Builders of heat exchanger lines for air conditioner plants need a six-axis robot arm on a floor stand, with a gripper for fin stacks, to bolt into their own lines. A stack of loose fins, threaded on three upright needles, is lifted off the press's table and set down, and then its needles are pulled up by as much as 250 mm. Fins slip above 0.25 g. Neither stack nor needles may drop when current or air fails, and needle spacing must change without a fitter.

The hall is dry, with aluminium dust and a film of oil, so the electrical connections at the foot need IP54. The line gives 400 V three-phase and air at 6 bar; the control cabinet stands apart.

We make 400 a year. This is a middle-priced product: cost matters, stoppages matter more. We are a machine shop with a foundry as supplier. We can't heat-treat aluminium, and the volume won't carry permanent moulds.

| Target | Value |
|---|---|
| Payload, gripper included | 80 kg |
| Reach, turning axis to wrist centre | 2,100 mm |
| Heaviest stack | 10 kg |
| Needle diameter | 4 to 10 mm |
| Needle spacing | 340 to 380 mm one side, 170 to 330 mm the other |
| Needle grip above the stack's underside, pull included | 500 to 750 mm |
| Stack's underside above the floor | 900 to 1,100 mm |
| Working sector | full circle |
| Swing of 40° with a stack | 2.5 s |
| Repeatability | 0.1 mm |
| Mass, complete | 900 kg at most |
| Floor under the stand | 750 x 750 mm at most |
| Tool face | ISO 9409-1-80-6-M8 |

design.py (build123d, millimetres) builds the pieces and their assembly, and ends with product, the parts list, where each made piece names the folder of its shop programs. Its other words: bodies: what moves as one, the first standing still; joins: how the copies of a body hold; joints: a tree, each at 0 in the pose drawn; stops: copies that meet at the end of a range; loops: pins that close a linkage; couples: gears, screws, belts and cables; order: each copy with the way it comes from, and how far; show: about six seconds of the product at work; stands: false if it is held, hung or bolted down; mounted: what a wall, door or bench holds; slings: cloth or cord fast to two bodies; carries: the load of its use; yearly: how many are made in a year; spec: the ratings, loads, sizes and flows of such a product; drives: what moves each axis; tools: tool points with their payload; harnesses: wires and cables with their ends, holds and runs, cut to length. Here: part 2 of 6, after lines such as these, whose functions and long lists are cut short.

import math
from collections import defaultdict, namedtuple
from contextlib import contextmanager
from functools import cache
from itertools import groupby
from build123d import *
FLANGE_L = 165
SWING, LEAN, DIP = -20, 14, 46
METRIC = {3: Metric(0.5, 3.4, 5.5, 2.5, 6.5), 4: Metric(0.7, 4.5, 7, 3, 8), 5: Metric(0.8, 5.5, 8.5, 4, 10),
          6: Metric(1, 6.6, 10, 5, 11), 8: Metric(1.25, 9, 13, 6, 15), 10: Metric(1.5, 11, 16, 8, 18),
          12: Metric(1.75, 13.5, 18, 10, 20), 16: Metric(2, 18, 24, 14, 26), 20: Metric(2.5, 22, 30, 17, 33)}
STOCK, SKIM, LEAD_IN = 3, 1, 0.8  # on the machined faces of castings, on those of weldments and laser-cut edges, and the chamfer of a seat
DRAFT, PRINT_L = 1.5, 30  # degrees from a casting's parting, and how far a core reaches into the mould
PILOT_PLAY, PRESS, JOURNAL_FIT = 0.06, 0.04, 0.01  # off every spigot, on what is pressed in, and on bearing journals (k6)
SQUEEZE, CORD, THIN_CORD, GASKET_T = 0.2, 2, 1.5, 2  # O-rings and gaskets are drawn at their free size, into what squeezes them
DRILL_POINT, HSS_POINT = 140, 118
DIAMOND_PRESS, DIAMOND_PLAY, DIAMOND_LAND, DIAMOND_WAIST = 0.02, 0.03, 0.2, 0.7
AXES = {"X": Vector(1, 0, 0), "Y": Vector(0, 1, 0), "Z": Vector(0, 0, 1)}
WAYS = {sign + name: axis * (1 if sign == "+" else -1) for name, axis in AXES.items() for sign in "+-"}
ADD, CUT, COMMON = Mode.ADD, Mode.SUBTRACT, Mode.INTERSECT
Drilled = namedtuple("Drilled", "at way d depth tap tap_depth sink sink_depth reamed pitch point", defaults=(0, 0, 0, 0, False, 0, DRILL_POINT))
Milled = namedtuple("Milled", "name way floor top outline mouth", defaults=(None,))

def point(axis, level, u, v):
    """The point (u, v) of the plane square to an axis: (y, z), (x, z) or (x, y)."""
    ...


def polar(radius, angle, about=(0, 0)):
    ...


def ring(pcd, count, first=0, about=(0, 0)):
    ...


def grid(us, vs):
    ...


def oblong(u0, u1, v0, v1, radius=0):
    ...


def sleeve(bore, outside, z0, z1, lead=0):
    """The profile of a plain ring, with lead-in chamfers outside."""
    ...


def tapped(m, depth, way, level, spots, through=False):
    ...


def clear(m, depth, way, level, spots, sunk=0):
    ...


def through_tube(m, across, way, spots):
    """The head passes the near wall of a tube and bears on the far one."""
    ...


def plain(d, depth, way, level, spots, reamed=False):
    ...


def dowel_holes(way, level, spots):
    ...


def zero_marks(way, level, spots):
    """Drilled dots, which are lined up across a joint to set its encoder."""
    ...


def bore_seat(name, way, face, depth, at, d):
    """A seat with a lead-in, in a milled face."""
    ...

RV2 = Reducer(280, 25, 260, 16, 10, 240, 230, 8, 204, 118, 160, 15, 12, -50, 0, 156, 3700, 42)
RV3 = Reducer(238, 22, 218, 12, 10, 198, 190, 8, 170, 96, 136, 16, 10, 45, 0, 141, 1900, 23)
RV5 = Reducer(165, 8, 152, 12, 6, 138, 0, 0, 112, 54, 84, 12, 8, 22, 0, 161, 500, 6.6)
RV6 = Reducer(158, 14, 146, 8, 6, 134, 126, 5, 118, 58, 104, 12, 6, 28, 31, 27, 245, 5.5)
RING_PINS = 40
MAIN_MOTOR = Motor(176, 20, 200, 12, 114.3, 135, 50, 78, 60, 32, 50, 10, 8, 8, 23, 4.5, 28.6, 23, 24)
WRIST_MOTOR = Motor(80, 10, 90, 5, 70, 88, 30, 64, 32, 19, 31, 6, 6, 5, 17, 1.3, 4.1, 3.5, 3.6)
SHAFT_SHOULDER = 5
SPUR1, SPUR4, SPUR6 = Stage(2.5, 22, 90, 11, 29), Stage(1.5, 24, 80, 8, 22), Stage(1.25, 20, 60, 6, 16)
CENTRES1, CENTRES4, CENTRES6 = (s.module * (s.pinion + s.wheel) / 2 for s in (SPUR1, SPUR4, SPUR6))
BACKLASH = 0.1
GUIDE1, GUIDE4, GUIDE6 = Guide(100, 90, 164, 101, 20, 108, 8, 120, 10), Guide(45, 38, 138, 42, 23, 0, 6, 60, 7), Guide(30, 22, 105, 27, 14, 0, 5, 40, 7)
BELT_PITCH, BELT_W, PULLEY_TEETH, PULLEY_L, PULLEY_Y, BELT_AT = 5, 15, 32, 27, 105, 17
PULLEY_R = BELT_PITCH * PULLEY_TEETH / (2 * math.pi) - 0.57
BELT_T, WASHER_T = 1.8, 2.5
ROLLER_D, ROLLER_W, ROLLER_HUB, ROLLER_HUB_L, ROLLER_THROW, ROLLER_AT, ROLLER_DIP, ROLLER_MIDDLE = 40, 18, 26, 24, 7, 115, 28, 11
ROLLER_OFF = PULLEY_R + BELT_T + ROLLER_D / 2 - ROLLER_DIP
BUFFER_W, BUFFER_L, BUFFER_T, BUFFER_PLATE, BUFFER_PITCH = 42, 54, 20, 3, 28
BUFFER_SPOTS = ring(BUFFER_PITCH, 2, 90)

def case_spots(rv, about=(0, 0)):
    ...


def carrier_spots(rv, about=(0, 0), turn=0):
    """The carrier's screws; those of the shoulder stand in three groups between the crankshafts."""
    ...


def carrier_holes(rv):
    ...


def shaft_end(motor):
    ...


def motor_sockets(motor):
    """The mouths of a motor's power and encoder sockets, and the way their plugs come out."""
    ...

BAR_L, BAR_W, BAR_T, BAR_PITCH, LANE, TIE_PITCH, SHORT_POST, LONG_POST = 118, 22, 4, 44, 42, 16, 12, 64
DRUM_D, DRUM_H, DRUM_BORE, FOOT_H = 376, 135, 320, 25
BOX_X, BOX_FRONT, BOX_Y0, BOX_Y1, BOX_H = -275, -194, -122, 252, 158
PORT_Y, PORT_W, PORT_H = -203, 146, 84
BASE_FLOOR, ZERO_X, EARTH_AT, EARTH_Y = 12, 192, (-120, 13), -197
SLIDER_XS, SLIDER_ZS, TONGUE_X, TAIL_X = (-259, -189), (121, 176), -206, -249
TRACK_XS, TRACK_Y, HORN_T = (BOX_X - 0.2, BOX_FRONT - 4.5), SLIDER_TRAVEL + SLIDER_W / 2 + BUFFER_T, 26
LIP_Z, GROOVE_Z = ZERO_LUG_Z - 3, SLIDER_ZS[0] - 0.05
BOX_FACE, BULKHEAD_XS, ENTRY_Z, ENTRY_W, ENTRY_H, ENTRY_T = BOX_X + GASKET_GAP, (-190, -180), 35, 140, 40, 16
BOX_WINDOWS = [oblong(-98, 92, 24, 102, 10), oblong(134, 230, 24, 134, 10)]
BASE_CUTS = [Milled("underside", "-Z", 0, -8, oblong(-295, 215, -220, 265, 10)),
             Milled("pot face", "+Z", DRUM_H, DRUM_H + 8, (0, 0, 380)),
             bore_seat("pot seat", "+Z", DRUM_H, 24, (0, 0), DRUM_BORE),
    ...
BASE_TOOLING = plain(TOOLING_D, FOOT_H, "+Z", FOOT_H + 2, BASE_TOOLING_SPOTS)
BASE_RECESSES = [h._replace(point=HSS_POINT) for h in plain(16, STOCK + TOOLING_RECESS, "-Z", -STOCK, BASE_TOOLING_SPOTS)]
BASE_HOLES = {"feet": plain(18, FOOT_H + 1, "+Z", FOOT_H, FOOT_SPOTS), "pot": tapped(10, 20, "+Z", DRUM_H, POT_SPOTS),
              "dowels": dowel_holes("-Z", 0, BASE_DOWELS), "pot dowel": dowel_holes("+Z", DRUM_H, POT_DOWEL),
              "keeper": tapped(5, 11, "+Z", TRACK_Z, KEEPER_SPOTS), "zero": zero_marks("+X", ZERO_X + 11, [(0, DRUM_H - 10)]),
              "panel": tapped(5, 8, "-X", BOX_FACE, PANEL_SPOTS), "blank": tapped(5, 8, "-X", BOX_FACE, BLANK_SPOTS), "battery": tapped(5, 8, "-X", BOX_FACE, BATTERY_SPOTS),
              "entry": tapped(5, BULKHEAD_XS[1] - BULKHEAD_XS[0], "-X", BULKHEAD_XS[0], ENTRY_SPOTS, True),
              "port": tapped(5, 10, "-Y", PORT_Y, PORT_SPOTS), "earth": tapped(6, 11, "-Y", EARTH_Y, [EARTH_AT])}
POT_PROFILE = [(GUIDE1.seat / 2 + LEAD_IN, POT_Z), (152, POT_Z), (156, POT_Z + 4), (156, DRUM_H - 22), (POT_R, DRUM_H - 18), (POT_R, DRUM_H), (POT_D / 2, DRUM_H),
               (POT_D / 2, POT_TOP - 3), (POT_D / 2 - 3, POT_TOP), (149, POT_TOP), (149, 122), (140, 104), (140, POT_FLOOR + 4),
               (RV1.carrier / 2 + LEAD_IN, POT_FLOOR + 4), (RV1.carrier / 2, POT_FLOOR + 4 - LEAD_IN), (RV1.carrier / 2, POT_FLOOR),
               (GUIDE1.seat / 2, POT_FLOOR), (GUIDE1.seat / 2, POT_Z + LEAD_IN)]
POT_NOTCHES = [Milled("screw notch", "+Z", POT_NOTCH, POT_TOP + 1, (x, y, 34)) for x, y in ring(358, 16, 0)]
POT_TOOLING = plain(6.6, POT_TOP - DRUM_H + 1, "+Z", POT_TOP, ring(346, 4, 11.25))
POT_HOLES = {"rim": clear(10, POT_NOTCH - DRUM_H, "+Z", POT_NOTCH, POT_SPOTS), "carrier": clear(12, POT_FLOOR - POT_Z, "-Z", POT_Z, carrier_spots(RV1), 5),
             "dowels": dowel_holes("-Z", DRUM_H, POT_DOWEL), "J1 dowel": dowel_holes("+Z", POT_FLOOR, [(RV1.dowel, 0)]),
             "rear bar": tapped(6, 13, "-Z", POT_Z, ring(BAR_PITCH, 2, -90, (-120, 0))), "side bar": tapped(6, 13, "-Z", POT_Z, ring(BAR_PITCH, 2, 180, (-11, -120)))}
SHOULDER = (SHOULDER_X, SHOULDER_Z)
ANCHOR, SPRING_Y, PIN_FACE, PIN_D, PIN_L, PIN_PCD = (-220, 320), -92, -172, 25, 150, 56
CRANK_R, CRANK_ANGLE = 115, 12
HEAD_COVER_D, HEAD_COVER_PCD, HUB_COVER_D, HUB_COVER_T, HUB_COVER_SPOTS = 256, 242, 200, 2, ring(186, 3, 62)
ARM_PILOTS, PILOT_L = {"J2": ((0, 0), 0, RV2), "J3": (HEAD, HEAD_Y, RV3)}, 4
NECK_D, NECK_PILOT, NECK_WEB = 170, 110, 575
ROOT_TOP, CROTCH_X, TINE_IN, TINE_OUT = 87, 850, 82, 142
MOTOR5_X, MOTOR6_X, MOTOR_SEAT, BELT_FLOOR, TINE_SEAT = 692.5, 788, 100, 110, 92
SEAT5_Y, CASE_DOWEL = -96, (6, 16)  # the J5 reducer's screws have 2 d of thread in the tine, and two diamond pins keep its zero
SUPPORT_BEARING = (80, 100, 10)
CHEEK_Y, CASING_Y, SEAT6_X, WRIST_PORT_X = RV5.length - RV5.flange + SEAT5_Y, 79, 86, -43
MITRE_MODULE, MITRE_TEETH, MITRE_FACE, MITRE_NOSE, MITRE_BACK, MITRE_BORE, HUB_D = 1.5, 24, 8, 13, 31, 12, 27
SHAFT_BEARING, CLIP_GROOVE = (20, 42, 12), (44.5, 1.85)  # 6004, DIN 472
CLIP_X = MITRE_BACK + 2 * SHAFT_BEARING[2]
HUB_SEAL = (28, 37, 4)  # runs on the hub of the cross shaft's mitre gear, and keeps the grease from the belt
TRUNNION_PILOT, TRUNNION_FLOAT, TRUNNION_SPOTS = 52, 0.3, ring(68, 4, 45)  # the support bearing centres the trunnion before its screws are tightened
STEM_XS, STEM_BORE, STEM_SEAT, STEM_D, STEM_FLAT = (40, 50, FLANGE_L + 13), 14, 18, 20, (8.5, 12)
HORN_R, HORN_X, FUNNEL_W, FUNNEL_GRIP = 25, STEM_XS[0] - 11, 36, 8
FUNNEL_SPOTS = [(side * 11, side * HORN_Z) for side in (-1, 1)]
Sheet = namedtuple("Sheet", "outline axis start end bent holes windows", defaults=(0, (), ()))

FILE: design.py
HEAD_COVER_T, HEAD_COVER_H = 1.5, 8
HEAD_COVER_INSIDE = [(0, 0), (100, 0), (112, HEAD_COVER_H), (HEAD_COVER_D / 2, HEAD_COVER_H)]
HEAD_COVER_HOLES = clear(5, HEAD_COVER_T, "+Z", HEAD_COVER_H, ring(HEAD_COVER_PCD, 4, 45))

# Gas spring, along x from its rear pin
CRANK_AT = polar(CRANK_R, CRANK_ANGLE - LEAN, SHOULDER)
SPRING_L = math.dist(ANCHOR, CRANK_AT)
SPRING_HEAD_L, SPRING_HEAD_W, SPRING_HEAD_H, BUSH = 68, 86, 84, (PIN_D, 32, 30)
SPRING_HEAD = [(-40, -SPRING_HEAD_H / 2, 40), (SPRING_HEAD_L, -SPRING_HEAD_H / 2, 3), (SPRING_HEAD_L, SPRING_HEAD_H / 2, 3), (-40, SPRING_HEAD_H / 2, 40)]
BARREL_D, BARREL_END, SHROUD_D, ROD_D = 76, 250, 86, 36
BARREL_FOOT, FOOT_D, FOOT_L, BARREL_BORE, ROD_GUIDE = 24, 70, 14, 60, 26  # the barrel stands in a pocket of the head
SPRING_HEAD_CUTS = [bore_seat("barrel pocket", "+X", SPRING_HEAD_L, SPRING_HEAD_L - BARREL_FOOT, (0, 0), FOOT_D)]
SPRING_HEAD_HOLES = tapped(6, (SPRING_HEAD_H - FOOT_D) / 2, "-Z", -SPRING_HEAD_H / 2, [(50, 0)], True)
CHARGE_X = BARREL_FOOT + 8  # the M6 charging valve in the barrel's foot faces up, under a window of the head
CHARGE_WINDOW = plain(14, (SPRING_HEAD_H - FOOT_D) / 2 + 2, "+Z", SPRING_HEAD_H / 2, [(CHARGE_X, 0)])
SPRING_TRAVEL = (-172, 4)
PIN_FLANGE, PIN_FLANGE_T = 74, 9
PIN_PROFILE = [(0, -PIN_FLANGE_T), (PIN_FLANGE / 2 - 1, -PIN_FLANGE_T), (PIN_FLANGE / 2, 1 - PIN_FLANGE_T), (PIN_FLANGE / 2, 0), (PIN_D / 2 - 0.02, 0),
               (PIN_D / 2 - 0.02, PIN_L - 2), (PIN_D / 2 - 1, PIN_L), (0, PIN_L)]
PIN_HOLES = clear(5, PIN_FLANGE_T, "-Z", -PIN_FLANGE_T, ring(PIN_PCD, 6), 5)

# Pinions on the motor shafts: hub, start and end of the teeth, recess for the end washer, keyway depth. That of J1 ends 2 mm short of the reducer's case
Pinion = namedtuple("Pinion", "motor stage hub start end recess keyway")
PINION1, PINION4 = Pinion(MAIN_MOTOR, SPUR1, 48, 40, 61, 40, 3.3), Pinion(WRIST_MOTOR, SPUR4, 31, 25, 41, 26, 2.8)

# Wrist shafts, along z from the mitre gears' apex, and what carries them
JOURNAL_R, MITRE_SEAT = (SHAFT_BEARING[0] + JOURNAL_FIT) / 2, [(0, 15), (MITRE_BORE / 2 - 0.5, 15), (MITRE_BORE / 2 - 0.005, 15.5), (MITRE_BORE / 2 - 0.005, MITRE_BACK + 0.2)]
CROSS_END, PINION6 = CLIP_X + PULLEY_L - 1, (69, 80)
CROSS_PROFILE = [*MITRE_SEAT, (JOURNAL_R - 0.5, MITRE_BACK + 0.2), (JOURNAL_R, MITRE_BACK + 1), (JOURNAL_R, CLIP_X - 0.2), (9.495, CLIP_X - 0.2),
                 (9.495, CROSS_END - 0.5), (9, CROSS_END), (0, CROSS_END)]
PINION6_TIP = SPUR6.module * (SPUR6.pinion / 2 + 1)
PINION6_PROFILE = [*MITRE_SEAT, (JOURNAL_R - 0.5, MITRE_BACK + 0.2), (JOURNAL_R, MITRE_BACK + 1), (JOURNAL_R, CLIP_X), (12, CLIP_X), (12, PINION6[0]),
                   (PINION6_TIP, PINION6[0]), (PINION6_TIP, PINION6[1]), (0, PINION6[1])]
PINION6_NECK = (21, CLIP_X + 3, PINION6[0])  # room for the hob
Keyway = namedtuple("Keyway", "width length middle floor")
MITRE_KEY, PULLEY_KEY = Keyway(4, 12, 23.5, 3.5), Keyway(6, 20, 68, 6)
MITRE_END, PULLEY_END = tapped(4, 11, "-Z", 15, [(0, 0)]), tapped(5, 14, "+Z", CROSS_END, [(0, 0)])
TRUNNION_HEAD, TRUNNION_END, TRUNNION_R = TINE_SEAT + 7, 110, (SUPPORT_BEARING[0] + JOURNAL_FIT) / 2
TRUNNION_NOSE, SPIGOT_R, BEARING_STOP = CASING_Y - 5, (TRUNNION_PILOT - TRUNNION_FLOAT) / 2, CENTRES6 + MITRE_BACK
SEAL_R, SEAL_STOP = HUB_SEAL[1] / 2, TRUNNION_NOSE + HUB_SEAL[2]
TRUNNION_PROFILE = [(SEAL_R + 0.5, TRUNNION_NOSE), (SPIGOT_R - 1, TRUNNION_NOSE), (SPIGOT_R, TRUNNION_NOSE + 1), (SPIGOT_R, CASING_Y),
                    (39, CASING_Y), (TRUNNION_R, CASING_Y + 1), (TRUNNION_R, TINE_SEAT), (43, TINE_SEAT), (43, TRUNNION_HEAD), (27, TRUNNION_HEAD), (27, TRUNNION_END),
                    (21.5, TRUNNION_END), (21, TRUNNION_END - 0.5), (21, BEARING_STOP), (19.5, BEARING_STOP), (19.5, BEARING_STOP - 1),
                    (SEAL_R - 2, BEARING_STOP - 1), (SEAL_R - 2, SEAL_STOP), (SEAL_R, SEAL_STOP), (SEAL_R, TRUNNION_NOSE + 0.5)]
TRUNNION_HOLES = clear(5, TRUNNION_HEAD - CASING_Y, "+Z", TRUNNION_HEAD, TRUNNION_SPOTS) + zero_marks("+Z", TRUNNION_HEAD, [(39, 0)])

# Tool flange to ISO 9409-1-80-6-M8, along z from its face
FLANGE_D, FLANGE_T, FLANGE_PCD, FLANGE_BORE = 126, FLANGE_L - SEAT6_X - RV6.length, 80, 50
FLANGE_PROFILE = [(GUIDE6.seat / 2, 0.5 - FLANGE_T), (GUIDE6.seat / 2 + 0.5, -FLANGE_T), (RV6.carrier / 2, -FLANGE_T), (RV6.carrier / 2, 0.5 - FLANGE_T - PILOT_L),
                  (RV6.carrier / 2 + 0.5, -FLANGE_T - PILOT_L), (FLANGE_D / 2, -FLANGE_T - PILOT_L), (FLANGE_D / 2, -1),
                  (FLANGE_D / 2 - 1, 0), (FLANGE_BORE / 2 + 0.5, 0), (FLANGE_BORE / 2, -0.5), (FLANGE_BORE / 2, -7), (GUIDE6.seat / 2, -7)]
FLANGE_HOLES = {"carrier": clear(6, FLANGE_T, "+Z", 0, carrier_spots(RV6), 7), "tool": tapped(8, FLANGE_T, "+Z", 0, ring(FLANGE_PCD, 6), True),
                "dowel": dowel_holes("+Z", 0, [(0, FLANGE_PCD / 2)]), "J6 dowel": dowel_holes("-Z", -FLANGE_T, [(RV6.dowel, 0)]),
                "zero": zero_marks("+Y", FLANGE_D / 2, [(0, 3 - FLANGE_T)])}

# Stem and funnel, in the wrist body's coordinates with the stem along z
STEM_PROFILE = [(STEM_BORE / 2, STEM_XS[0]), (STEM_SEAT / 2 - 0.5, STEM_XS[0]), ((STEM_SEAT + PRESS) / 2, STEM_XS[0] + 0.5), ((STEM_SEAT + PRESS) / 2, STEM_XS[1]),
                (STEM_D / 2, STEM_XS[1]), (STEM_D / 2, STEM_XS[2] - 0.5), (STEM_D / 2 - 0.5, STEM_XS[2]), (STEM_BORE / 2, STEM_XS[2])]
STEM_CUTS = [Milled("flat", "+X", STEM_FLAT[0], STEM_D, oblong(-STEM_D, STEM_D, STEM_XS[2] - STEM_FLAT[1], STEM_XS[2] + 12, 10))]
FUNNEL_HOLES = (clear(4, STEM_XS[0] - HORN_X + HORN_R, "-X", HORN_X - HORN_R, FUNNEL_SPOTS, STEM_XS[0] - HORN_X + HORN_R - FUNNEL_GRIP)
                + plain(STEM_BORE + 1, STEM_XS[0] - HORN_X + HORN_R + 1, "-X", HORN_X - HORN_R, [(0, 0)]))

# Plain turned pieces: bore, outside, length
POST_BORE = 7
SLEEVES = {"Neck ring": (100, NECK_PILOT - PILOT_PLAY, 11.8), "Centring bush": (34, FLANGE_BORE - PILOT_PLAY, 14.8), "Bearing spacer": (SUPPORT_BEARING[0] + 0.2, 86, TINE_IN - CASING_Y - 0.2),
           "Short post": (POST_BORE, 14, SHORT_POST), "Long post": (POST_BORE, 14, LONG_POST), "Large end washer": (8.5, 38, WASHER_T), "Small end washer": (5.5, 25, WASHER_T)}

# Gripper, from the middle of the tool flange; its arms point to -y
ADAPTER_T, FRAME_L, FRAME_W, BEAM_DEEP, POST_DEEP, FRAME_WALL = 15, 1090, 35, 50, 30, 6
FRAME_ZS, POST_XS = (-140, 230), (-420, -65, 65, 420)
POST_Z0, POST_Z1 = FRAME_ZS[0] + FRAME_W / 2, FRAME_ZS[1] - FRAME_W / 2
BEAM_FRONT, POST_FRONT = -ADAPTER_T - BEAM_DEEP, -ADAPTER_T - POST_DEEP  # the seats that are milled into the thicker front walls after welding
ADAPTER_ZS = (-95, 20, 125, 185)
ADAPTER_THREADS = tapped(8, ADAPTER_T, "-Y", -ADAPTER_T, grid(POST_XS[1:3], ADAPTER_ZS), True)
ADAPTER_DOWEL = dowel_holes("+Y", 0, [(0, FLANGE_PCD / 2)])
# A slip ring takes the turns of J6, so that no wire twists there: its flange, body, shaft and port
RING_FLANGE, RING_FLANGE_T, RING_D, RING_L, RING_SHAFT, RING_PORT_Y = 65, 4, 42, 70, 26, -31
RING_THREADS = tapped(4, ADAPTER_T, "-Y", -ADAPTER_T, ring(58, 3, 30), True)
ADAPTER = Sheet(oblong(-84, 84, -112, 202, 10), "Y", -ADAPTER_T, 0, windows=[(0, 0, 36)],
                holes=clear(8, ADAPTER_T, "+Y", 0, ring(FLANGE_PCD, 6)) + ADAPTER_THREADS + RING_THREADS + ADAPTER_DOWEL)
ADAPTER_CUTS = [Milled("bush seat", "+Y", -8, 0, (0, 0, FLANGE_BORE))]

# Profile rails, size 15
RAIL, RAIL_PITCH, RAIL_SINK, CARRIAGE_H = 15, 60, 5.3, 28
CARRIAGE_SPOTS = grid((-13, 13), (-13, 13))
CARRIAGE_HOLES = tapped(4, 7, "+Z", CARRIAGE_H, CARRIAGE_SPOTS)
RAILS = {"Left": (-530, 300), "Right": (-90, 620), "Lift": (-245, 780)}  # start and length
RAIL_SPOTS = {name: list(range(RAIL_PITCH // 2, length, RAIL_PITCH)) for name, (_, length) in RAILS.items()}
RAIL_SEAT = [Milled("rail seat", "-Y", -BEAM_DEEP / 2, -BEAM_DEEP / 2 - SKIM, oblong(-FRAME_L / 2 - 16, FRAME_L / 2 + 16, -RAIL / 2, RAIL / 2 + 1, 7))]  # the rails bear on its lower edge
LIFT_CARRIAGES = (-31, 31)  # two take an upper arm's moment
# End stops: channels that straddle a rail under one of its screws, by that screw's place and the way that their long end points
STOP_ENDS, STOP_W, STOP_H, STOP_WALL = (-8, 29), 22, 12, 3
STOP_TOP = RAIL + STOP_WALL
STOP_SECTION = [(s * y, z) for s in (1, -1) for y, z in [(STOP_W / 2, STOP_TOP), (STOP_W / 2, STOP_TOP - STOP_H), (STOP_W / 2 - STOP_WALL, STOP_TOP - STOP_H), (STOP_W / 2 - STOP_WALL, RAIL)][::s]]
STOP_HOLE = clear(4, STOP_WALL, "+Z", STOP_TOP, [(0, 0)])
CROSS_STOPS = {"Left": ({-500: 1, -320: -1}, {-500: 1, -320: -1}), "Right": ({60: -1, 360: 1}, {60: -1, 480: 1})}  # lower and upper rail
LIFT_STOPS = {-215: -1, 325: 1}
# Inductive limit switches on the top beam. A steel flag on the right back plate passes 2 mm before them, and trips them 6 mm before each end of travel
SWITCH_XS, SWITCH_W, SWITCH_YS, SWITCH_SCREWS = (72, 348), 12, (-89, -29), (-48, -36)
SWITCH_THREADS = tapped(3, FRAME_WALL, "+Z", FRAME_W / 2, [(x, y - BEAM_FRONT - BEAM_DEEP / 2) for x, y in grid(SWITCH_XS, SWITCH_SCREWS)], True)

# Uprights: place, and the side that the arms are on
UPRIGHTS = {"left": (-395, -1), "middle": (-155, 1), "right": (170, -1)}
UPRIGHT, UPRIGHT_Z0, UPRIGHT_Z1, SLOT_AT, PLATE_T = 50, -395, 565, 12.5, 10
PLATE_BACK = BEAM_FRONT - CARRIAGE_H
UPRIGHT_Y = PLATE_BACK - PLATE_T - UPRIGHT / 2
T_SLOT = [(3.1, 0), (3.1, 2), (5.25, 2), (5.25, 5.6), (2.8, 8)]  # half width and depth
UPRIGHT_CORE = oblong(-14, 14, -14, 14, 3)
UPRIGHT_HOLES = tapped(4, 11, "-Y", -UPRIGHT / 2, [(0, RAILS["Lift"][0] + z) for z in RAIL_SPOTS["Lift"]], True)
BRACE_ZS = (-370, -315, -260)
BRACE_THREADS = {side: tapped(8, 11, way, side * UPRIGHT / 2, grid((0,), BRACE_ZS), True) for way, side in (("-X", -1), ("+X", 1))}
HEAD_PLATE_T, HEAD_PLATE_SPOTS = 3, grid((-SLOT_AT, SLOT_AT), (UPRIGHT_Z1 - 12,))
HEAD_PLATE = Sheet([(UPRIGHT / 2, -HEAD_PLATE_T / 2), (-UPRIGHT / 2 - 4, -HEAD_PLATE_T / 2), (-UPRIGHT / 2 - 4, UPRIGHT)], "Z", UPRIGHT_Z1 - 29, UPRIGHT_Z1, HEAD_PLATE_T,
                   clear(5, HEAD_PLATE_T, "-Y", -HEAD_PLATE_T, HEAD_PLATE_SPOTS))
SPACER_L, SPACER_W, SPACER_SPOTS = 64, RAIL, grid((-22, 22), (0,))
RAIL_THREADS = tapped(4, FRAME_WALL, "-Y", -BEAM_DEEP / 2, [(RAILS[n][0] + x, 0) for n in ("Left", "Right") for x in RAIL_SPOTS[n]], True)
SPACER_THREADS = tapped(5, FRAME_WALL, "-Y", -BEAM_DEEP / 2, [(UPRIGHTS["middle"][0] + x, 0) for x, _ in SPACER_SPOTS], True)
SPACER_HOLES = clear(5, CARRIAGE_H, "-Y", -CARRIAGE_H, SPACER_SPOTS)

# Ball screw drives, along z from the screw's shoulder, standing on x = -DRIVE_H
DRIVE_H, SCREW_D, LIFT_THREAD, CROSS_THREAD, LIFT_Z, SERVO_Z, SERVO_L = 22, 12, 750, 333, -245, -74, 95
SCREW_LEADS = {"Cross": 4, "Lift": 10}  # the lift's steep lead keeps a stalled servo from bending its arm
SERVO_RATED, SERVO_PEAK, SERVO_RPM, SCREW_EFFICIENCY = 0.32, 0.9, 3000, 0.85
BRACKET_SPOTS, SUPPORT_SPOTS = grid((-SLOT_AT, SLOT_AT), (-12,)), grid((-SLOT_AT, SLOT_AT), (10,))
SERVO_THREADS = tapped(4, 8, "-Z", SERVO_Z, ring(46, 2, 45))
COUPLING_BORES = (8, 6)
COUPLING_THREADS = [Drilled(Vector(10, 0, z), WAYS["+X"], 3.3, 9, 4, 8) for z in (5, 23)]
CROSS_ZS, NUT_X, NUT_BLOCK_T, NUT_D = {"left": -45, "right": 70}, 60, 20, 24
NUT_SPOTS = [polar(16, a) for a in (60, 120, 240, 300)]
NUT_THREADS = tapped(4, NUT_BLOCK_T, "-Z", 0, NUT_SPOTS, True)
LIFT_REACH, CROSS_REACH = UPRIGHT / 2 + CARRIAGE_H, POST_FRONT - DRIVE_H - PLATE_BACK
LIFT_NUT_THREADS = tapped(5, 12, "-Y", -LIFT_REACH, grid((-11, 11), (NUT_BLOCK_T / 2,)))
CROSS_NUT_THREADS = tapped(5, 12, "+X", CROSS_REACH, grid((-18, 18), (NUT_BLOCK_T / 2,)))
LIFT_NUT_BLOCK = Sheet([(-19, -LIFT_REACH), (19, -LIFT_REACH), (19, 22, 2), (-19, 22, 2)], "Z", 0, NUT_BLOCK_T, holes=NUT_THREADS + LIFT_NUT_THREADS, windows=[(0, 0, NUT_D + 0.6)])
CROSS_NUT_BLOCK = Sheet([(CROSS_REACH, -24), (CROSS_REACH, 24), (-19, 24, 2), (-19, -24, 2)], "Z", 0, NUT_BLOCK_T, holes=NUT_THREADS + CROSS_NUT_THREADS, windows=[(0, 0, NUT_D + 0.6)])
POST_THREADS = tapped(5, FRAME_WALL, "-Y", -POST_DEEP / 2, [(0, z + s) for z in CROSS_ZS.values() for s in (-SLOT_AT, SLOT_AT)], True)
POST_HOLES = through_tube(8, POST_DEEP + 2 * SKIM, "-Y", grid((0,), ADAPTER_ZS))
POST_PADS = [Milled("drive pad", "-Y", -POST_DEEP / 2, -POST_DEEP / 2 - SKIM, oblong(-FRAME_W, FRAME_W, z - 23, z + 23, 10)) for z in CROSS_ZS.values()]
# The jaws' air reservoir, from its foot on an inner post
TANK_Z, TANK_D, TANK_L, TANK_FOOT, TANK_PORTS = 140, 44, 84, 4, (38, 62)
TANK_THREADS = tapped(4, FRAME_WALL, "+X", FRAME_W / 2, ring(62, 2, 90, (0, TANK_Z)), True)

# Energy chains: height, width, bend radius, the fixed and the moving leg, and whether the moving tab lies inside
Chain = namedtuple("Chain", "high wide radius fixed moving inside")
CHAINS = {"left": Chain(25, 36, 60, 70, 50, False), "right": Chain(25, 36, 60, 100, 190, False), "lift": Chain(15, 26, 38, 400, 155, True)}
CHAIN_Y, CHAIN_TAB, TAB_T, CHAIN_X, MAST_W, MAST_T = -52, 50, 1.5, 95, 30, 12
TAB_SPOTS = (34, 45)  # behind a leg's end
CHAIN_TOP = FRAME_ZS[0] - FRAME_W / 2
CHAIN_FOOT_Z = CHAIN_TOP - 2 * CHAINS["left"].radius - CHAINS["left"].high
CHAIN_BENDS = {n: UPRIGHTS[n][0] + out * (CHAINS[n].moving + sum(TAB_SPOTS) / 2) for n, out in (("left", -1), ("right", 1))}
CHAIN_THREADS = tapped(4, FRAME_WALL, "-Z", -FRAME_W / 2, [(CHAIN_BENDS[n] - out * (CHAINS[n].fixed + t), CHAIN_Y + 12 - BEAM_FRONT - BEAM_DEEP / 2)
                                                           for n, out in (("left", -1), ("right", 1)) for t in TAB_SPOTS], True)
FOOT_TOP_THREADS = tapped(4, 10, "+Z", 0, grid((-5.5, 5.5), (CHAIN_Y + 12 - PLATE_BACK,)))
FOOT_END_THREADS = tapped(5, 12, "-Y", 0, grid((-8, 8), (-10,)))
FINGER_X = 24
CHAIN_FOOT = Sheet([(s * x, y, 2) for s in (1, -1) for x, y in [(15, 0), (15, 31), (32, 31), (32, 51), (15, 51), (15, 60)][::s]], "Z", -20, 0, holes=FOOT_TOP_THREADS + FOOT_END_THREADS)
MAST_ZS, MAST_TOP = (-120, 170), 450
ARM_Z = -45
LIFT_BEND = ARM_Z + CHAINS["lift"].moving + sum(TAB_SPOTS) / 2
MAST_CHAIN_THREADS = tapped(4, MAST_T, "-Y", -MAST_T, [(8, LIFT_BEND - CHAINS["lift"].fixed - t) for t in TAB_SPOTS], True)
MAST_HOLES = clear(5, MAST_T, "-Y", -MAST_T, grid((0,), MAST_ZS), 5.5)
MAST_THREADS = tapped(5, PLATE_T, "-Y", -PLATE_T, grid((CHAIN_X,), MAST_ZS), True)

# Back plates, from the upright's middle on their rear face, and the arm plate, from the upper arm's level
UPRIGHT_SPOTS = grid((-SLOT_AT, SLOT_AT), (-95, 170))
LIMIT_SPOTS = grid((-15, 15), (268,))
LIMIT_FLAG = Sheet(oblong(-34, 34, 248, 276, 2), "Y", 0, 2, holes=clear(4, 2, "+Y", 2, LIMIT_SPOTS))
WIRING_DUCT = (-25, 0, 0, 40, 42, 152)  # on the left plate, for the leads of a line's own sensors
BACK_PLATE = Sheet([(-25, -326, 4), (25, -326, 4), (25, -162, 8), (110, -134, 6), (110, 184, 6), (25, 260, 6), (25, 276, 4), (-25, 276, 4)], "Y", -PLATE_T, 0,
                   holes=clear(4, PLATE_T, "-Y", -PLATE_T, [(x, z + v) for z in FRAME_ZS for x, v in CARRIAGE_SPOTS], 5) + clear(5, PLATE_T, "-Y", -PLATE_T, UPRIGHT_SPOTS)
                   + clear(5, PLATE_T, "-Y", -PLATE_T, [(NUT_X, z + s) for z in CROSS_ZS.values() for s in (-18, 18)] + grid((-8, 8), (CHAIN_FOOT_Z - 10,)), 5.5) + MAST_THREADS
                   + tapped(4, PLATE_T, "-Y", -PLATE_T, LIMIT_SPOTS, True),
                   windows=[oblong(26, 80, z0, z1, 10) for z0, z1 in ((-120, -78), (-12, 38), (104, 176))])
BOX_FOOT_X = -112
BOX_THREADS = tapped(5, PLATE_T, "-Y", -PLATE_T, grid((BOX_FOOT_X + 24,), (-62, 2)), True)
MIDDLE_PLATE = Sheet([(-34, -158, 4), (34, -158, 4), (34, 248, 4), (-34, 248), (-34, 276, 4), (-106, 276, 4), (-106, 202, 4), (-34, 202, 10), (-34, 16, 10), (BOX_FOOT_X, 16, 4), (BOX_FOOT_X, -76, 4), (-34, -76, 10)], "Y", -PLATE_T, 0,
                     holes=clear(5, PLATE_T, "-Y", -PLATE_T, [(x, z) for z in FRAME_ZS for x, _ in SPACER_SPOTS], 5.5) + clear(5, PLATE_T, "-Y", -PLATE_T, UPRIGHT_SPOTS) + BOX_THREADS)
JUNCTION = (-84, 0, -176, -122, -130, 42)  # from the bracket's outer face
JUNCTION_Y, JUNCTION_AIR, JUNCTION_SOCKETS = -150, 19, (-68, -42, -16)  # a push-in fitting stands so far behind each socket
JUNCTION_THREADS = tapped(4, BAR_T, "-X", BOX_FOOT_X - BAR_T / 2, grid((JUNCTION_Y,), (-62, 2)), True)
BOX_BRACKET = Sheet([(BOX_FOOT_X + 33, -PLATE_T - BAR_T / 2), (BOX_FOOT_X, -PLATE_T - BAR_T / 2), (BOX_FOOT_X, -170)], "Z", -76, 16, BAR_T,
                    clear(5, BAR_T, "-Y", -PLATE_T - BAR_T, grid((BOX_FOOT_X + 24,), (-62, 2))) + JUNCTION_THREADS)
ARM_X, SCREW_X, TUBE_D, TUBE_WALL, TUBE_Y0, TUBE_Y1 = 53, UPRIGHT / 2 + DRIVE_H, 40, 3, -1063, -110
BLOCK_W, BLOCK_H, BLOCK_L, BLOCK_R, BLOCK_BORE, BLOCK_SCREWS = 50, 64, 56, 2, TUBE_D + 0.2, 11
BLOCK_END_SPOTS = grid((-19, 19), (-19, 19))
BLOCK_TOP = tapped(6, 12, "+Z", BLOCK_H / 2, grid((0,), (-BLOCK_SCREWS, BLOCK_SCREWS)), True)
BLOCK_SLIT, CLAMP_SPOTS = 2, grid((-20, 0, 20), (-26.5,))
CLAMP_HOLES, CLAMP_THREADS = clear(5, (BLOCK_W - BLOCK_SLIT) / 2, "-X", -BLOCK_W / 2, CLAMP_SPOTS), tapped(5, 11, "-X", BLOCK_SLIT / 2, CLAMP_SPOTS)
BLOCK_END = tapped(5, 12, "-Y", -BLOCK_L / 2, BLOCK_END_SPOTS)
HOSE_YS = (-850, -250)
# At the root the hose enters from below, where a side load bends nothing: the cross drive's peak puts 380 MPa on the upper tube, the lift's 220
HOSE_HOLES = plain(16, 8, "-X", -TUBE_D / 2, [(HOSE_YS[0], 0)]) + plain(16, 8, "-Z", -TUBE_D / 2, [(0, HOSE_YS[1])])
ARM_CHAIN_THREADS = tapped(4, PLATE_T, "-Y", -PLATE_T, grid((CHAIN_X + 8,), (-5.5, 5.5)), True)
ARM_TIE = (CHAIN_X - 3, -22)
ARM_PLATE_HALF = [(CHAIN_X + 13, 33, 4), (40, 33, 10), (20, 52, 6), (-40, 52, 10), (-ARM_X - 26, 33, 4)]
ARM_PLATE = Sheet([(x, s * z, r) for s in (1, -1) for x, z, r in ARM_PLATE_HALF[::s]], "Y", -PLATE_T, 0, windows=[(-ARM_X, 0, TUBE_D + 2)],
                  holes=clear(4, PLATE_T, "-Y", -PLATE_T, [(x, z + v) for z in LIFT_CARRIAGES for x, v in CARRIAGE_SPOTS]) + ARM_CHAIN_THREADS
                  + plain(5.5, PLATE_T + 1, "-Y", -PLATE_T, ring(TIE_PITCH, 2, 0, ARM_TIE))
                  + clear(5, PLATE_T, "-Y", -PLATE_T, [(x - ARM_X, z) for x, z in BLOCK_END_SPOTS] + grid((SCREW_X - 11, SCREW_X + 11), (0,))))

# Lower arms
BRACE, BRACE_WALL, BRACE_Z, BRACE_H, BRACE_END = 30, 2, -385, 140, -810
BLOCK_YS, TIP_Y = (-143, -400, -775), TUBE_Y0 + BLOCK_L / 2
LOWER_Z = BRACE_Z - BRACE - BLOCK_H / 2

BRACE_HOLES = through_tube(6, BRACE, "+Z", [(0, y + s) for y in BLOCK_YS for s in (-BLOCK_SCREWS, BLOCK_SCREWS)])
BRACE_POST_HOLES = through_tube(8, BRACE, "+X", grid((0,), BRACE_ZS))
STRUT_T = 4
STRUT = Sheet([(UPRIGHT_Y - BRACE / 2, BRACE_Z + 102), (UPRIGHT_Y - BRACE / 2, BRACE_Z + 134), (-650, BRACE_Z + 3), (-650, BRACE_Z), (-535, BRACE_Z)], "X", 0, STRUT_T)
HANGER_H, HANGER_T, COMB_T = 74, 20, 6
HANGER_HOLES = clear(6, HANGER_H / 2, "+Z", 0, grid((0,), (-BLOCK_SCREWS, BLOCK_SCREWS))) + clear(6, HANGER_H / 2, "-Z", -HANGER_H, grid((0,), (-BLOCK_SCREWS, BLOCK_SCREWS)))
HANGER = [(-26, 0), (26, 0), (17, -HANGER_H), (-20, -HANGER_H)]
COMB_PITCH, COMB_TOOTH, NEEDLE_X = 20, 8, (UPRIGHT + BRACE) / 2 - ARM_X  # the first slot lies under the jaws
COMB_TEETH = [NEEDLE_X + COMB_PITCH * (k - 0.5) for k in range(4)]
COMB_EDGE = [(x + s * w, y, r) for x in COMB_TEETH for s in (-1, 1) for w, y, r in [(1.5, -115, 1), (COMB_TOOTH / 2, -103, 0), (COMB_TOOTH / 2, -45, 0)][::s]]
COMB = Sheet([(COMB_EDGE[-1][0], 22, 5), (COMB_EDGE[0][0], 22, 5), *COMB_EDGE[1:-1]], "Z", -COMB_T, 0,
             holes=clear(6, COMB_T, "+Z", 0, grid((0,), (-BLOCK_SCREWS, BLOCK_SCREWS))))
FLAG = Sheet([(s * x, z, 2) for s in (1, -1) for x, z in [(8, -22), (17, -13), (25, -13), (25, -32), (15, -35), (15, -100)][::s]], "Y", -2, 0,
             holes=clear(5, 2, "-Y", -2, BLOCK_END_SPOTS[::2]), windows=[oblong(-3, 3, -92, -52, 2.5)])
JAW_STROKE, JAW_X, JAW_T, JAW_TIP, NEEDLE_Y = 14, -4, 8, -120, -100  # the fixed jaw's face stands at JAW_X; for needles of 4 to 10 mm
NEEDLE_GRIP = 9.5  # the stroke at which the V-notches hold a needle of 6.5 mm


def square_to(axis, level):
    return {"X": Plane.YZ.offset(level), "Y": Plane.XZ.offset(-level), "Z": Plane.XY.offset(level)}[axis[-1]]


def figure(outline):
    """A sketch from a circle (u, v, d) or from corners (u, v), each with its radius if it is rounded."""
    if not isinstance(outline, (tuple, list)):
        return outline
    if isinstance(outline, tuple):
        return Face(Wire.make_circle(outline[2] / 2, Plane((*outline[:2], 0))))
    corners = [p[:2] for p in outline]
    area = sum(a[0] * b[1] - a[1] * b[0] for a, b in zip(corners, corners[1:] + corners[:1]))
    face = Face(Wire.make_polygon(corners[::1 if area > 0 else -1]))
    for u, v, radius in (p for p in outline if len(p) > 2 and p[2]):
        face = face.fillet_2d(radius, [min(face.vertices(), key=lambda c: math.dist((c.X, c.Y), (u, v)))])
    return face


def teardrop(u0, r0, u1, r1):
    """Two circles on the u axis and their tangents."""
    angle = math.degrees(math.acos((r0 - r1) / (u1 - u0)))
    a, b, c, d = polar(r0, angle, (u0, 0)), polar(r1, angle, (u1, 0)), polar(r1, -angle, (u1, 0)), polar(r0, -angle, (u0, 0))
    with BuildSketch() as sketch:
        with BuildLine():
            Line(d, c)
            ThreePointArc(c, (u1 + r1, 0), b)
            Line(b, a)
            ThreePointArc(a, (u0 - r0, 0), d)
        make_face()
    return sketch.sketch


def prism(outline, axis, start, end, mode=ADD, edge=0, draft=0):
    """Extrudes an outline along an axis; edge rounds both rims, or each by its own radius."""
    plane, way = square_to(axis, start), AXES[axis[-1]] * math.copysign(1, end - start)
    if not (edge or draft):
        return extrude(plane * figure(outline), abs(end - start), dir=way, mode=mode)
    with BuildPart() as feature:
        extrude(figure(outline), abs(end - start), dir=AXES["Z"], taper=draft)
        for rim, radius in zip((0, -1), edge if isinstance(edge, tuple) else (edge, edge)):
            if radius:
                fillet(feature.faces().sort_by(Axis.Z)[rim].edges(), radius)
    solid = plane * (feature.solid() if way == plane.z_dir else feature.solid().mirror(Plane.XY))
    return solid if mode == Mode.PRIVATE else add(solid, mode=mode)


def bosses(axis, rows, edge=0, draft=0):
    """Round bosses: middle, diameter, root and face."""
    add([prism((*at, d), axis, root, face, Mode.PRIVATE, (0, edge) if edge else 0, draft) for at, d, root, face in rows])


def parted(outline, axis, parting, ends, mode=ADD, edge=(0, 0), draft=DRAFT):
    """An outline on a casting's parting, drafted from there to both its ends."""
    with BuildPart() as feature:
        for end, radius in zip(ends, edge):
            prism(outline, axis, parting, end, edge=(0, radius) if radius else 0, draft=draft)
    add(feature.part, mode=mode)


def ridge(way, level, pull):
    """Drafts an end face both ways from a parting through the origin."""
    for side in (-1, 1):
        split(bisect_by=Plane(AXES[way[1]] * level, z_dir=WAYS[way] + AXES[pull] * side * math.tan(math.radians(DRAFT))), keep=Keep.BOTTOM)


def ridged(outline, axis, start, end, pull, edge=0):
    """A prism that lies in that parting, with both ends drafted."""
    with BuildPart() as feature:
        prism(outline, axis, start, end, edge=edge)
        ridge("-" + axis, start, pull)
        ridge("+" + axis, end, pull)
    add(feature.part)


def block(x0, x1, y0, y1, z0, z1, mode=ADD):
    with Locations(((x0 + x1) / 2, (y0 + y1) / 2, (z0 + z1) / 2)):
        Box(abs(x1 - x0), abs(y1 - y0), abs(z1 - z0), mode=mode)


def turned(profile, axis="Z", mode=ADD):
    """Revolves a profile of (radius, place along the axis)."""
    plane = {"Z": Plane.XZ, "X": Plane.YX, "Y": Plane.XY}[axis]
    revolve(plane * figure(profile), Axis((0, 0, 0), AXES[axis]), mode=mode)


@cache
def drill_cutter(d, depth, wide, deep, angle):
    mouth = [(wide / 2, 0), (wide / 2, -deep), (d / 2, -deep)] if wide else [(d / 2, 0)]
    tip = depth + d / 2 / math.tan(math.radians((angle if depth < 100 else HSS_POINT) / 2))
    with BuildPart() as cutter:
        turned([(0, 0), *mouth, (d / 2, -depth), (0, -tip)])
    return cutter.part


def drill(*patterns):
    """Cuts holes, with their threads at the major diameter and the drill's point."""
    add([Plane(h.at, z_dir=h.way).location * drill_cutter(h.d, h.depth, h.tap or h.sink, h.tap_depth or h.sink_depth, h.point)
         for holes in patterns for h in holes], mode=CUT)


def mill(cuts):
    for _, alike in groupby(cuts, lambda cut: cut.name):
        add([Solid.extrude(square_to(c.way, c.floor) * figure(c.outline), AXES[c.way[1]] * (c.top - c.floor)) for c in alike], mode=CUT)
    for cut in (c for c in cuts if c.mouth is not None):
        u, v, d = cut.outline
        with Locations(Plane(point(cut.way, cut.mouth, u, v), z_dir=WAYS[cut.way])):
            Cone(d / 2 - LEAD_IN, d / 2 + LEAD_IN, 2 * LEAD_IN, align=(Align.CENTER, Align.CENTER, Align.MAX), mode=CUT)


def spur(module, teeth, backlash, over=0):
    """An involute gear's outline, 20 degrees, with a tooth on +x."""
    pitch = module * teeth / 2
    base, root, tip = pitch * math.cos(math.radians(20)), pitch - 1.25 * module, pitch + module + over

    def involute(r):
        angle = math.acos(min(base / r, 1))
        return math.tan(angle) - angle

    def flank(r, tooth, side):
        half = math.pi / 2 / teeth - backlash / 2 / pitch + involute(pitch) - involute(r)
        return Vector(*polar(r, 360 * tooth / teeth + side * math.degrees(half)))

    foot, edges = max(base, root), []
    for k in range(teeth):
        for side in (-1, 1):
            edges.append(Edge.make_three_point_arc(*(flank(r, k, side) for r in (foot, (foot + tip) / 2, tip))))
            if foot > root:
                edges.append(Edge.make_line(flank(root, k, side), flank(foot, k, side)))
        edges += [Edge.make_line(flank(tip, k, -1), flank(tip, k, 1)), Edge.make_line(flank(root, k, 1), flank(root, k + 1, -1))]
    return Face(Wire(edges))


def folded(path, thickness):
    """The section of a strip that is bent along the middle line path; its inside radius is 1.5 thicknesses."""
    line = [Vector(*p) for p in path]
    runs = [(b - a).normalized() for a, b in zip(line, line[1:])]
    sides = {1: [], -1: []}
    for p, a, b in zip(line, runs[:1] + runs, runs + runs[-1:]):
        mitre = Vector(-a.Y - b.Y, a.X + b.X) / (1 + a.dot(b)) * thickness / 2
        for side, corners in sides.items():
            turn, q = side * a.cross(b).Z, p + mitre * side
            corners.append((q.X, q.Y, 0 if abs(turn) < 1e-6 else thickness * (1.5 if turn > 0 else 2.5)))
    return sides[1] + sides[-1][::-1]


def keyed_bore(d, width, depth, z0, z1):
    """A bore with a keyway to DIN 6885."""
    prism((0, 0, d), "Z", z0, z1, CUT)
    block(0, d / 2 + depth, -width / 2, width / 2, z0, z1, CUT)


def keyed_shaft(motor):
    prism((0, 0, motor.shaft - 0.01), "Z", SHAFT_SHOULDER, motor.shaft_l)
    prism(oblong(-motor.key / 2 + 0.01, motor.key / 2 - 0.01, SHAFT_SHOULDER + 2, motor.shaft_l - 2, motor.key / 2 - 0.2), "X", 0, motor.shaft / 2 + motor.key_h * 3 / 8)
    drill(shaft_end(motor))


def make_ring(bore, outside, width):
    with BuildPart() as part:
        turned(sleeve(bore, outside, 0, width))
    return part.part


def make_diamond_pin(d, length):
    """A round shank, and a head that is relieved along x."""
    shank, head, land, waist, middle = (d + DIAMOND_PRESS) / 2, (d - DIAMOND_PLAY) / 2, DIAMOND_LAND * d / 2, DIAMOND_WAIST * d / 2, length / 2
    with BuildPart() as pin:
        turned([(0, 0), (shank - 0.5, 0), (shank, 0.5), (shank, middle), (head, middle), (head, length - 2), (head - 0.5, length), (0, length)])
        for side in (-1, 1):
            prism([(side * land, -head), (side * waist, 0), (side * land, head), (side * d, head), (side * d, -head)], "Z", middle, length, CUT)
    return pin.part


def make_cap_screw(m, length):
    size = METRIC[m]
    with BuildPart() as screw:
        turned([(0, -length), (0.44 * m, -length), (m / 2, 0.06 * m - length), (m / 2, 0), (size.head / 2, 0), (size.head / 2, 0.9 * m), (size.head / 2 - 0.1 * m, m), (0, m)])
        prism(ring(size.key / math.cos(math.pi / 6), 6), "Z", 0.45 * m, m, CUT)
    return screw.part


def make_set_screw(m, length):
    with BuildPart() as screw:
        turned([(0, -length), (0.35 * m, -length), (m / 2, 0.15 * m - length), (m / 2, 0), (0, 0)])
        prism(ring(m / 2 / math.cos(math.pi / 6), 6), "Z", -0.4 * m, 0, CUT)
    return screw.part


def make_o_ring(bore, cord):
    with BuildPart() as seal:
        Torus((bore + cord) / 2, cord / 2)
    return seal.part


def ring_groove(bore, face, sense):
    turned(sleeve(bore - 0.8, bore + 2 * CORD + 0.8, face, face + sense * CORD * (1 - SQUEEZE)), mode=CUT)


def make_stop_buffer():
    with BuildPart() as buffer:
        prism(oblong(-BUFFER_W / 2, BUFFER_W / 2, 0.2 - BUFFER_L / 2, BUFFER_L / 2 - 0.2, 3), "Z", 0, BUFFER_T, edge=(0, 1))
        drill([h._replace(sink=9.5) for h in clear(5, BUFFER_T, "+Z", BUFFER_T, BUFFER_SPOTS, BUFFER_T - BUFFER_PLATE)])
    return buffer.part


def make_lip_seal(bore, outside, width):
    a, b = bore / 2, outside / 2 + 0.15  # the jacket and the lip are drawn into what they press on
    with BuildPart() as seal:
        turned([(a + 0.8, 0), (b, 0), (b, width), (b - 1.5, width), (b - 1.5, 2), (a + 2, 2), (a + 2, width - 1), (a - 0.3, width - 1), (a - 0.3, width - 2.5)])
    return seal.part


def make_bearing_ring(bore, outside, width, inner):
    split = bore + 0.32 * (outside - bore)
    return make_ring(bore, split, width) if inner else make_ring(split + 0.1, outside, width)


def make_reducer_case(rv):
    bore, end, room = rv.carrier / 2 + 0.04, rv.length - 6, rv.carrier / 2 + 5
    spigot = [(bore, -rv.lip), (rv.spigot / 2 - 1, -rv.lip), ((rv.spigot - PILOT_PLAY) / 2, 1 - rv.lip), ((rv.spigot - PILOT_PLAY) / 2, 0)] if rv.lip else [(bore, 0)]
    body = (rv.body - PILOT_PLAY) / 2
    with BuildPart() as case:
        turned([*spigot, (rv.od / 2, 0), (rv.od / 2, rv.flange), (body, rv.flange), (body, end - 0.8), (body - 0.8, end), (room, end), (room, end - 7),
                (bore, end - 7), (bore, end - 15), (room, end - 15), (room, 8), (bore, 8)])
        bosses("Z", [(p, 4, 7, end - 14) for p in ring(2 * room, RING_PINS, 2)])  # pin ring
        if rv not in (RV5, RV6):
            ring_groove(rv.spigot + 4, 0, 1)
        drill(clear(rv.m, rv.flange, "+Z", rv.flange, case_spots(rv)))
        if rv is RV5:
            drill(plain(CASE_DOWEL[0] + 2 * JOURNAL_FIT, rv.flange + 1, "+Z", rv.flange, ring(rv.pcd, 2)))
    return case.part


def input_journal(rv, play):
    """The collared journal on which a reducer's centre gear or input shaft runs in the carrier."""
    r = (rv.bore / 2 + 6 if rv.bore else 13) + play
    return [(r, -1), (r, 6 - play), (r + 3, 6 - play), (r + 3, 12 + play), (r, 12 + play), (r, 24 + play)]


def make_reducer_carrier(rv):
    r, end = (rv.carrier - PILOT_PLAY) / 2, rv.length - 6
    with BuildPart() as carrier:
        turned([(rv.bore / 2, 0), (r, 0), (r, 8.05), (r + 2.5, 8.05), (r + 2.5, end - 15.05), (r, end - 15.05), (r, rv.length - 1), (r - 1, rv.length), (rv.bore / 2, rv.length)])
        if rv in (RV2, RV3):
            prism((0, 0, 50), "Z", 0, 32, CUT)
        else:
            journal = input_journal(rv, 0.04)
            turned([(0, -1), *journal, (0, journal[-1][1])], mode=CUT)
        if rv.bore:
            ring_groove(rv.bore + 4, rv.length, -1)
        drill(carrier_holes(rv), dowel_holes("+Z", rv.length, [(rv.dowel, 0)]))
    return carrier.part


def make_centre_gear(rv, stage):
    journal = input_journal(rv, 0)
    with BuildPart() as gear:
        turned([(0, -stage.near), (journal[0][0], -stage.near), *journal[1:], (0, journal[-1][1])])
        prism(spur(stage.module, stage.wheel, BACKLASH), "Z", -stage.far, -stage.near)
        prism((0, 0, rv.bore), "Z", -stage.far, 30, CUT)
    return gear.part


def make_sun_gear():
    m = MAIN_MOTOR
    with BuildPart() as gear:
        turned([(4.5, SHAFT_SHOULDER), (24, SHAFT_SHOULDER), (24, 71), (23, 72), (7.5, 72), (7.5, 60), (4.5, 60)])
        keyed_bore(m.shaft, m.key, 3.3, 0, m.shaft_l + 1)
    return gear.part


def make_j5_input_shaft():
    seat = SHAFT_SHOULDER - 1
    with BuildPart() as shaft:
        turned([(0, SHAFT_SHOULDER), *[(r, seat - z) for r, z in input_journal(RV5, 0)], (0, seat - 24)])
        keyed_shaft(WRIST_MOTOR)
    return shaft.part


def motor_barrel(motor):
    return [(*p, motor.frame / 4) for p in ring((motor.frame - 5) / math.cos(math.pi / 8), 8, 22.5)]


def make_motor_frame(motor):
    mouths, way = motor_sockets(motor)
    half = motor.frame / 2
    with BuildPart() as frame:
        prism(oblong(-half, half, -half, half, half / 5), "Z", -motor.flange, 0)
        prism(motor_barrel(motor), "Z", -motor.stator - motor.brake, -motor.flange)
        turned(sleeve(0, motor.pilot - PILOT_PLAY, 0, 3, 0.5))
        x, _, z = mouths[0]
        if way == "+X":
            prism(oblong(42, x - 12, -36, 36, 6), "Z", z - 22, z + 24)  # terminal box
        else:
            block(30, x + 11, -27, 27, z + 11, z + 30)
        for mouth in mouths:
            with Locations(Plane(mouth, z_dir=-WAYS[way])):
                Cylinder(motor.socket / 2, 13, align=(Align.CENTER, Align.CENTER, Align.MIN))
        r, room, back = motor.shaft / 2 + 3.04, 0.42 * motor.frame, -motor.stator - motor.brake
        turned([(0, 4), (r, 4), (r, -motor.flange), (room, -motor.flange), (room, 10 - motor.stator), (r, 10 - motor.stator), (r, -motor.stator),
                (room, -motor.stator), (room, back + 5), (r, back + 5), (r, back - 1), (0, back - 1)], mode=CUT)
        drill(clear(motor.m, motor.flange, "-Z", -motor.flange, ring(motor.pcd, 4, 45)))
    return frame.part


def make_motor_stator(motor):
    with BuildPart() as stator:
        turned(sleeve(0.5 * motor.frame + 1, 0.84 * motor.frame, 10 - motor.stator, -motor.flange))
    return stator.part


def make_motor_brake(motor):
    with BuildPart() as brake:
        turned(sleeve(motor.shaft + 7, 0.84 * motor.frame, 5 - motor.stator - motor.brake, -motor.stator))
    return brake.part


def make_motor_encoder(motor):
    back, r = -motor.stator - motor.brake, motor.shaft / 2 + 3.5
    with BuildPart() as encoder:
        turned([(r, back), (motor.cap / 2, back), (motor.cap / 2, back - motor.cap_l, 4), (0, back - motor.cap_l), (0, back - 14), (r, back - 14)])
    return encoder.part


def make_motor_rotor(motor):
    r, core, back = motor.shaft / 2 + 3, motor.frame / 4, -motor.stator - motor.brake - 12
    with BuildPart() as rotor:
        turned([(0, SHAFT_SHOULDER), (r, SHAFT_SHOULDER), (r, -motor.flange - 0.05), (core, -motor.flange - 0.05), (core, 10.05 - motor.stator),
                (r, 10.05 - motor.stator), (r, back), (0, back)])
        keyed_shaft(motor)
    return rotor.part


def make_pulley():
    m, rim = WRIST_MOTOR, PULLEY_R + 3
    low, high = BELT_AT - BELT_W / 2 - 1, BELT_AT + BELT_W / 2 + 1
    with BuildPart() as pulley:
        turned([(0, 0), (HUB_D / 2, 0), (HUB_D / 2, low - 1.5), (rim, low - 1.5), (rim, low), (PULLEY_R, low), (PULLEY_R, high), (rim, high), (rim, PULLEY_L), (0, PULLEY_L)])
        with Locations((0, 0, BELT_AT)), PolarLocations(PULLEY_R - 0.6, PULLEY_TEETH, 3):
            Cylinder(1.6, high - low, mode=CUT)
        keyed_bore(m.shaft, m.key, 2.8, 0, PULLEY_L)
    return pulley.part


def belt_loop(centres, over):
    """The line round both pulleys and under the roller, so far outside the pulleys' rims."""
    roller, r, apart = (centres - ROLLER_AT, ROLLER_OFF), PULLEY_R + over, PULLEY_R + BELT_T + ROLLER_D / 2 + 0.02
    first, second = (math.degrees(math.atan2(ROLLER_OFF, roller[0] - x) + side * math.acos(apart / math.dist(roller, (x, 0)))) for x, side in ((0, 1), (centres, -1)))
    a, b, c, d = polar(r, first), polar(r - apart, first, roller), polar(r - apart, second, roller), polar(r, second, (centres, 0))
    with BuildSketch() as loop:
        with BuildLine():
            Line((0, -r), (centres, -r))
            ThreePointArc((centres, -r), (centres + r, 0), d)
            Line(d, c)
            ThreePointArc(c, polar(r - apart, 90, roller), b)
            Line(b, a)
            ThreePointArc(a, (-r, 0), (0, -r))
        make_face()
    return loop.sketch


def make_belt(centres):
    with BuildPart() as belt:
        prism(belt_loop(centres, BELT_T), "Z", -BELT_W / 2, BELT_W / 2)
        prism(belt_loop(centres, 0.02), "Z", -BELT_W, BELT_W, CUT)
    return belt.part


def make_tensioner_hub():
    r, low, high = ROLLER_HUB / 2, ROLLER_MIDDLE - ROLLER_W / 2 - 0.05, ROLLER_MIDDLE + ROLLER_W / 2 + 0.05
    with BuildPart() as hub:
        turned([(0, 0), (r + 2, 0), (r + 2, low), (r, low), (r, high), (r + 2, high), (r + 2, high + 1), (0, high + 1)])
        prism(ring(24 / math.cos(math.pi / 6), 6), "Z", high + 1, ROLLER_HUB_L)  # for a spanner
        prism((ROLLER_THROW, 0, 6.4), "Z", 0, ROLLER_HUB_L, CUT)
    return hub.part


def make_mitre_gear():
    """A stock mitre gear with its apex on the origin."""
    pitch, slant, hub = MITRE_MODULE * MITRE_TEETH / 2, math.sqrt(0.5), HUB_SEAL[0] / 2
    toe = 1 - MITRE_FACE * slant / pitch
    flank = [(-1.2, 0.47), (-0.6, 0.64), (0, 0.84), (0.5, 1.05), (1.3, 1.45)]  # height and half width of a gap, in modules
    gap = [Vector(pitch + h * MITRE_MODULE * slant, side * w * MITRE_MODULE, pitch - h * MITRE_MODULE * slant) for side in (1, -1) for h, w in flank[::side]]
    tip, root = ((pitch + h * MITRE_MODULE * slant, pitch - h * MITRE_MODULE * slant) for h in (1, -1.8))
    with BuildPart() as gear:
        turned([(0, MITRE_NOSE + 1), (toe * root[0], MITRE_NOSE + 1), (toe * tip[0], toe * tip[1]), tip, root, (hub, root[1]), (hub, MITRE_BACK - 2),
                (hub - LEAD_IN, MITRE_BACK), (0, MITRE_BACK)])
        cutter = Solid.make_loft([Wire.make_polygon([p * f for p in gap]) for f in (toe - 0.08, 1.05)], True)
        add([cutter.rotate(Axis.Z, 360 * (k + 0.5) / MITRE_TEETH) for k in range(MITRE_TEETH)], mode=CUT)
        keyed_bore(MITRE_BORE, 4, 1.8, 0, MITRE_BACK)
    return gear.part


def make_key(width, length):
    with BuildPart() as key:
        with BuildSketch(Plane.YZ):
            SlotOverall(length - 0.1, width - 0.02, rotation=90)
        extrude(amount=width)
    return key.part


def make_circlip():
    with BuildPart() as clip:
        turned(sleeve(37, CLIP_GROOVE[0] - 0.02, 0.02, 1.77))
        block(0, 30, -4, 4, -1, 3, CUT)
    return clip.part


@cache
def base_outside():
    with BuildPart() as base:
        prism((0, 0, DRUM_D), "Z", -STOCK, DRUM_H + STOCK, draft=1.5)
        for turn in range(45, 360, 90):  # feet
            prism(Rot(0, 0, turn) * figure([(140, -95), (243, -52, 28), (243, 52, 28), (140, 95)]), "Z", -STOCK, FOOT_H + 2, draft=3, edge=(0, 4))
        prism(oblong(BOX_FACE - 5.9, BOX_FRONT, BOX_Y0 - 3, BOX_Y1 + 3, 12), "Z", -STOCK, BOX_H, draft=1.5, edge=(0, 6))
        prism(oblong(BOX_FRONT - 30, -110, -108, 108, 14), "Z", -STOCK, 116, draft=1.5, edge=(0, 10))  # cable tunnel
        prism(oblong(-PORT_W / 2, PORT_W / 2, PORT_Y - 5, -140, 8), "Z", -STOCK, PORT_H, draft=1.5, edge=(0, 4))
        prism(oblong(170, ZERO_X + 14, -14, 14, 6), "Z", -STOCK, DRUM_H - 4, draft=1.5)  # rib with the J1 zero
        prism(oblong(*TRACK_XS, -TRACK_Y - HORN_T, TRACK_Y + HORN_T, 6), "Z", BOX_H - 8, SLIDER_ZS[1], draft=1.5, edge=(0, 2))  # housing of the J1 stop
        prism(oblong(TONGUE_X - 6, SLIDER_XS[1], -TRACK_Y + BUFFER_T + 4, TRACK_Y - BUFFER_T - 4, 6), "Z", 110, BOX_H, draft=1.5)
        prism(oblong(TONGUE_X, -168, -TRACK_Y + BUFFER_T + 6, TRACK_Y - BUFFER_T - 6, 6), "Z", 110, DRUM_H - 2, draft=1.5)  # its web to the drum
        prism(oblong(SLIDER_XS[0] + STOCK, TONGUE_X - STOCK, STOCK - TRACK_Y, TRACK_Y - STOCK, 12), "Z", SLIDER_ZS[1] + 1, GROOVE_Z + STOCK, CUT, draft=1.5)
        prism(oblong(TONGUE_X - 12, SLIDER_XS[1] + 3, -TRACK_Y + 10, TRACK_Y - 10, 4), "Z", SLIDER_ZS[1] + 1, LIP_Z, CUT, draft=1.5)  # way of the column's lug
    return base.part


@cache
def base_room():
    with BuildPart() as room:
        turned([(0, -40), (150, -40), (150, 14), (165, 30, 10), (165, 86, 10), (157, 104), (157, DRUM_H + 40), (0, DRUM_H + 40)])
        step = TRACK_Y + HORN_T + 2  # the ceiling is lower under the J1 stop
        prism([(BOX_Y0 + 14, BASE_FLOOR, 10), (BOX_Y1 - 14, BASE_FLOOR, 10), (BOX_Y1 - 14, BOX_H - 12, 10), (step, BOX_H - 12, 10), (step, GROOVE_Z - 12, 10), (BOX_Y0 + 14, GROOVE_Z - 12, 10)],
              "X", BOX_X + 15, BOX_FRONT - 14, edge=4)
        for start, end in ((BOX_X + 30, BULKHEAD_XS[0]), (BULKHEAD_XS[1], -110)):
            prism(oblong(-90, 90, BASE_FLOOR, 96, 10), "X", start, end)
        prism(oblong(-54, 54, ENTRY_Z - 12, ENTRY_Z + 12, 8), "X", BULKHEAD_XS[0] - 1, BULKHEAD_XS[1] + 1)
        for window in BOX_WINDOWS:
            prism(window, "X", BOX_X - PRINT_L, BOX_X + 30)
        prism(oblong(-55, 55, -30, 72, 8), "Y", PORT_Y - 30, -120)
    return room.part


@cache
def base_casting():
    with BuildPart() as base:
        add(base_outside())
        add(base_room(), mode=CUT)
    return base.part


def make_base():
    with BuildPart() as base:
        add(base_casting())
        mill(BASE_CUTS)
        drill(BASE_TOOLING, BASE_RECESSES, *BASE_HOLES.values())
    return base.part


def make_reducer_pot():
    with BuildPart() as pot:
        turned(POT_PROFILE)
        mill(POT_NOTCHES)
        drill(POT_TOOLING, *POT_HOLES.values())
    return pot.part
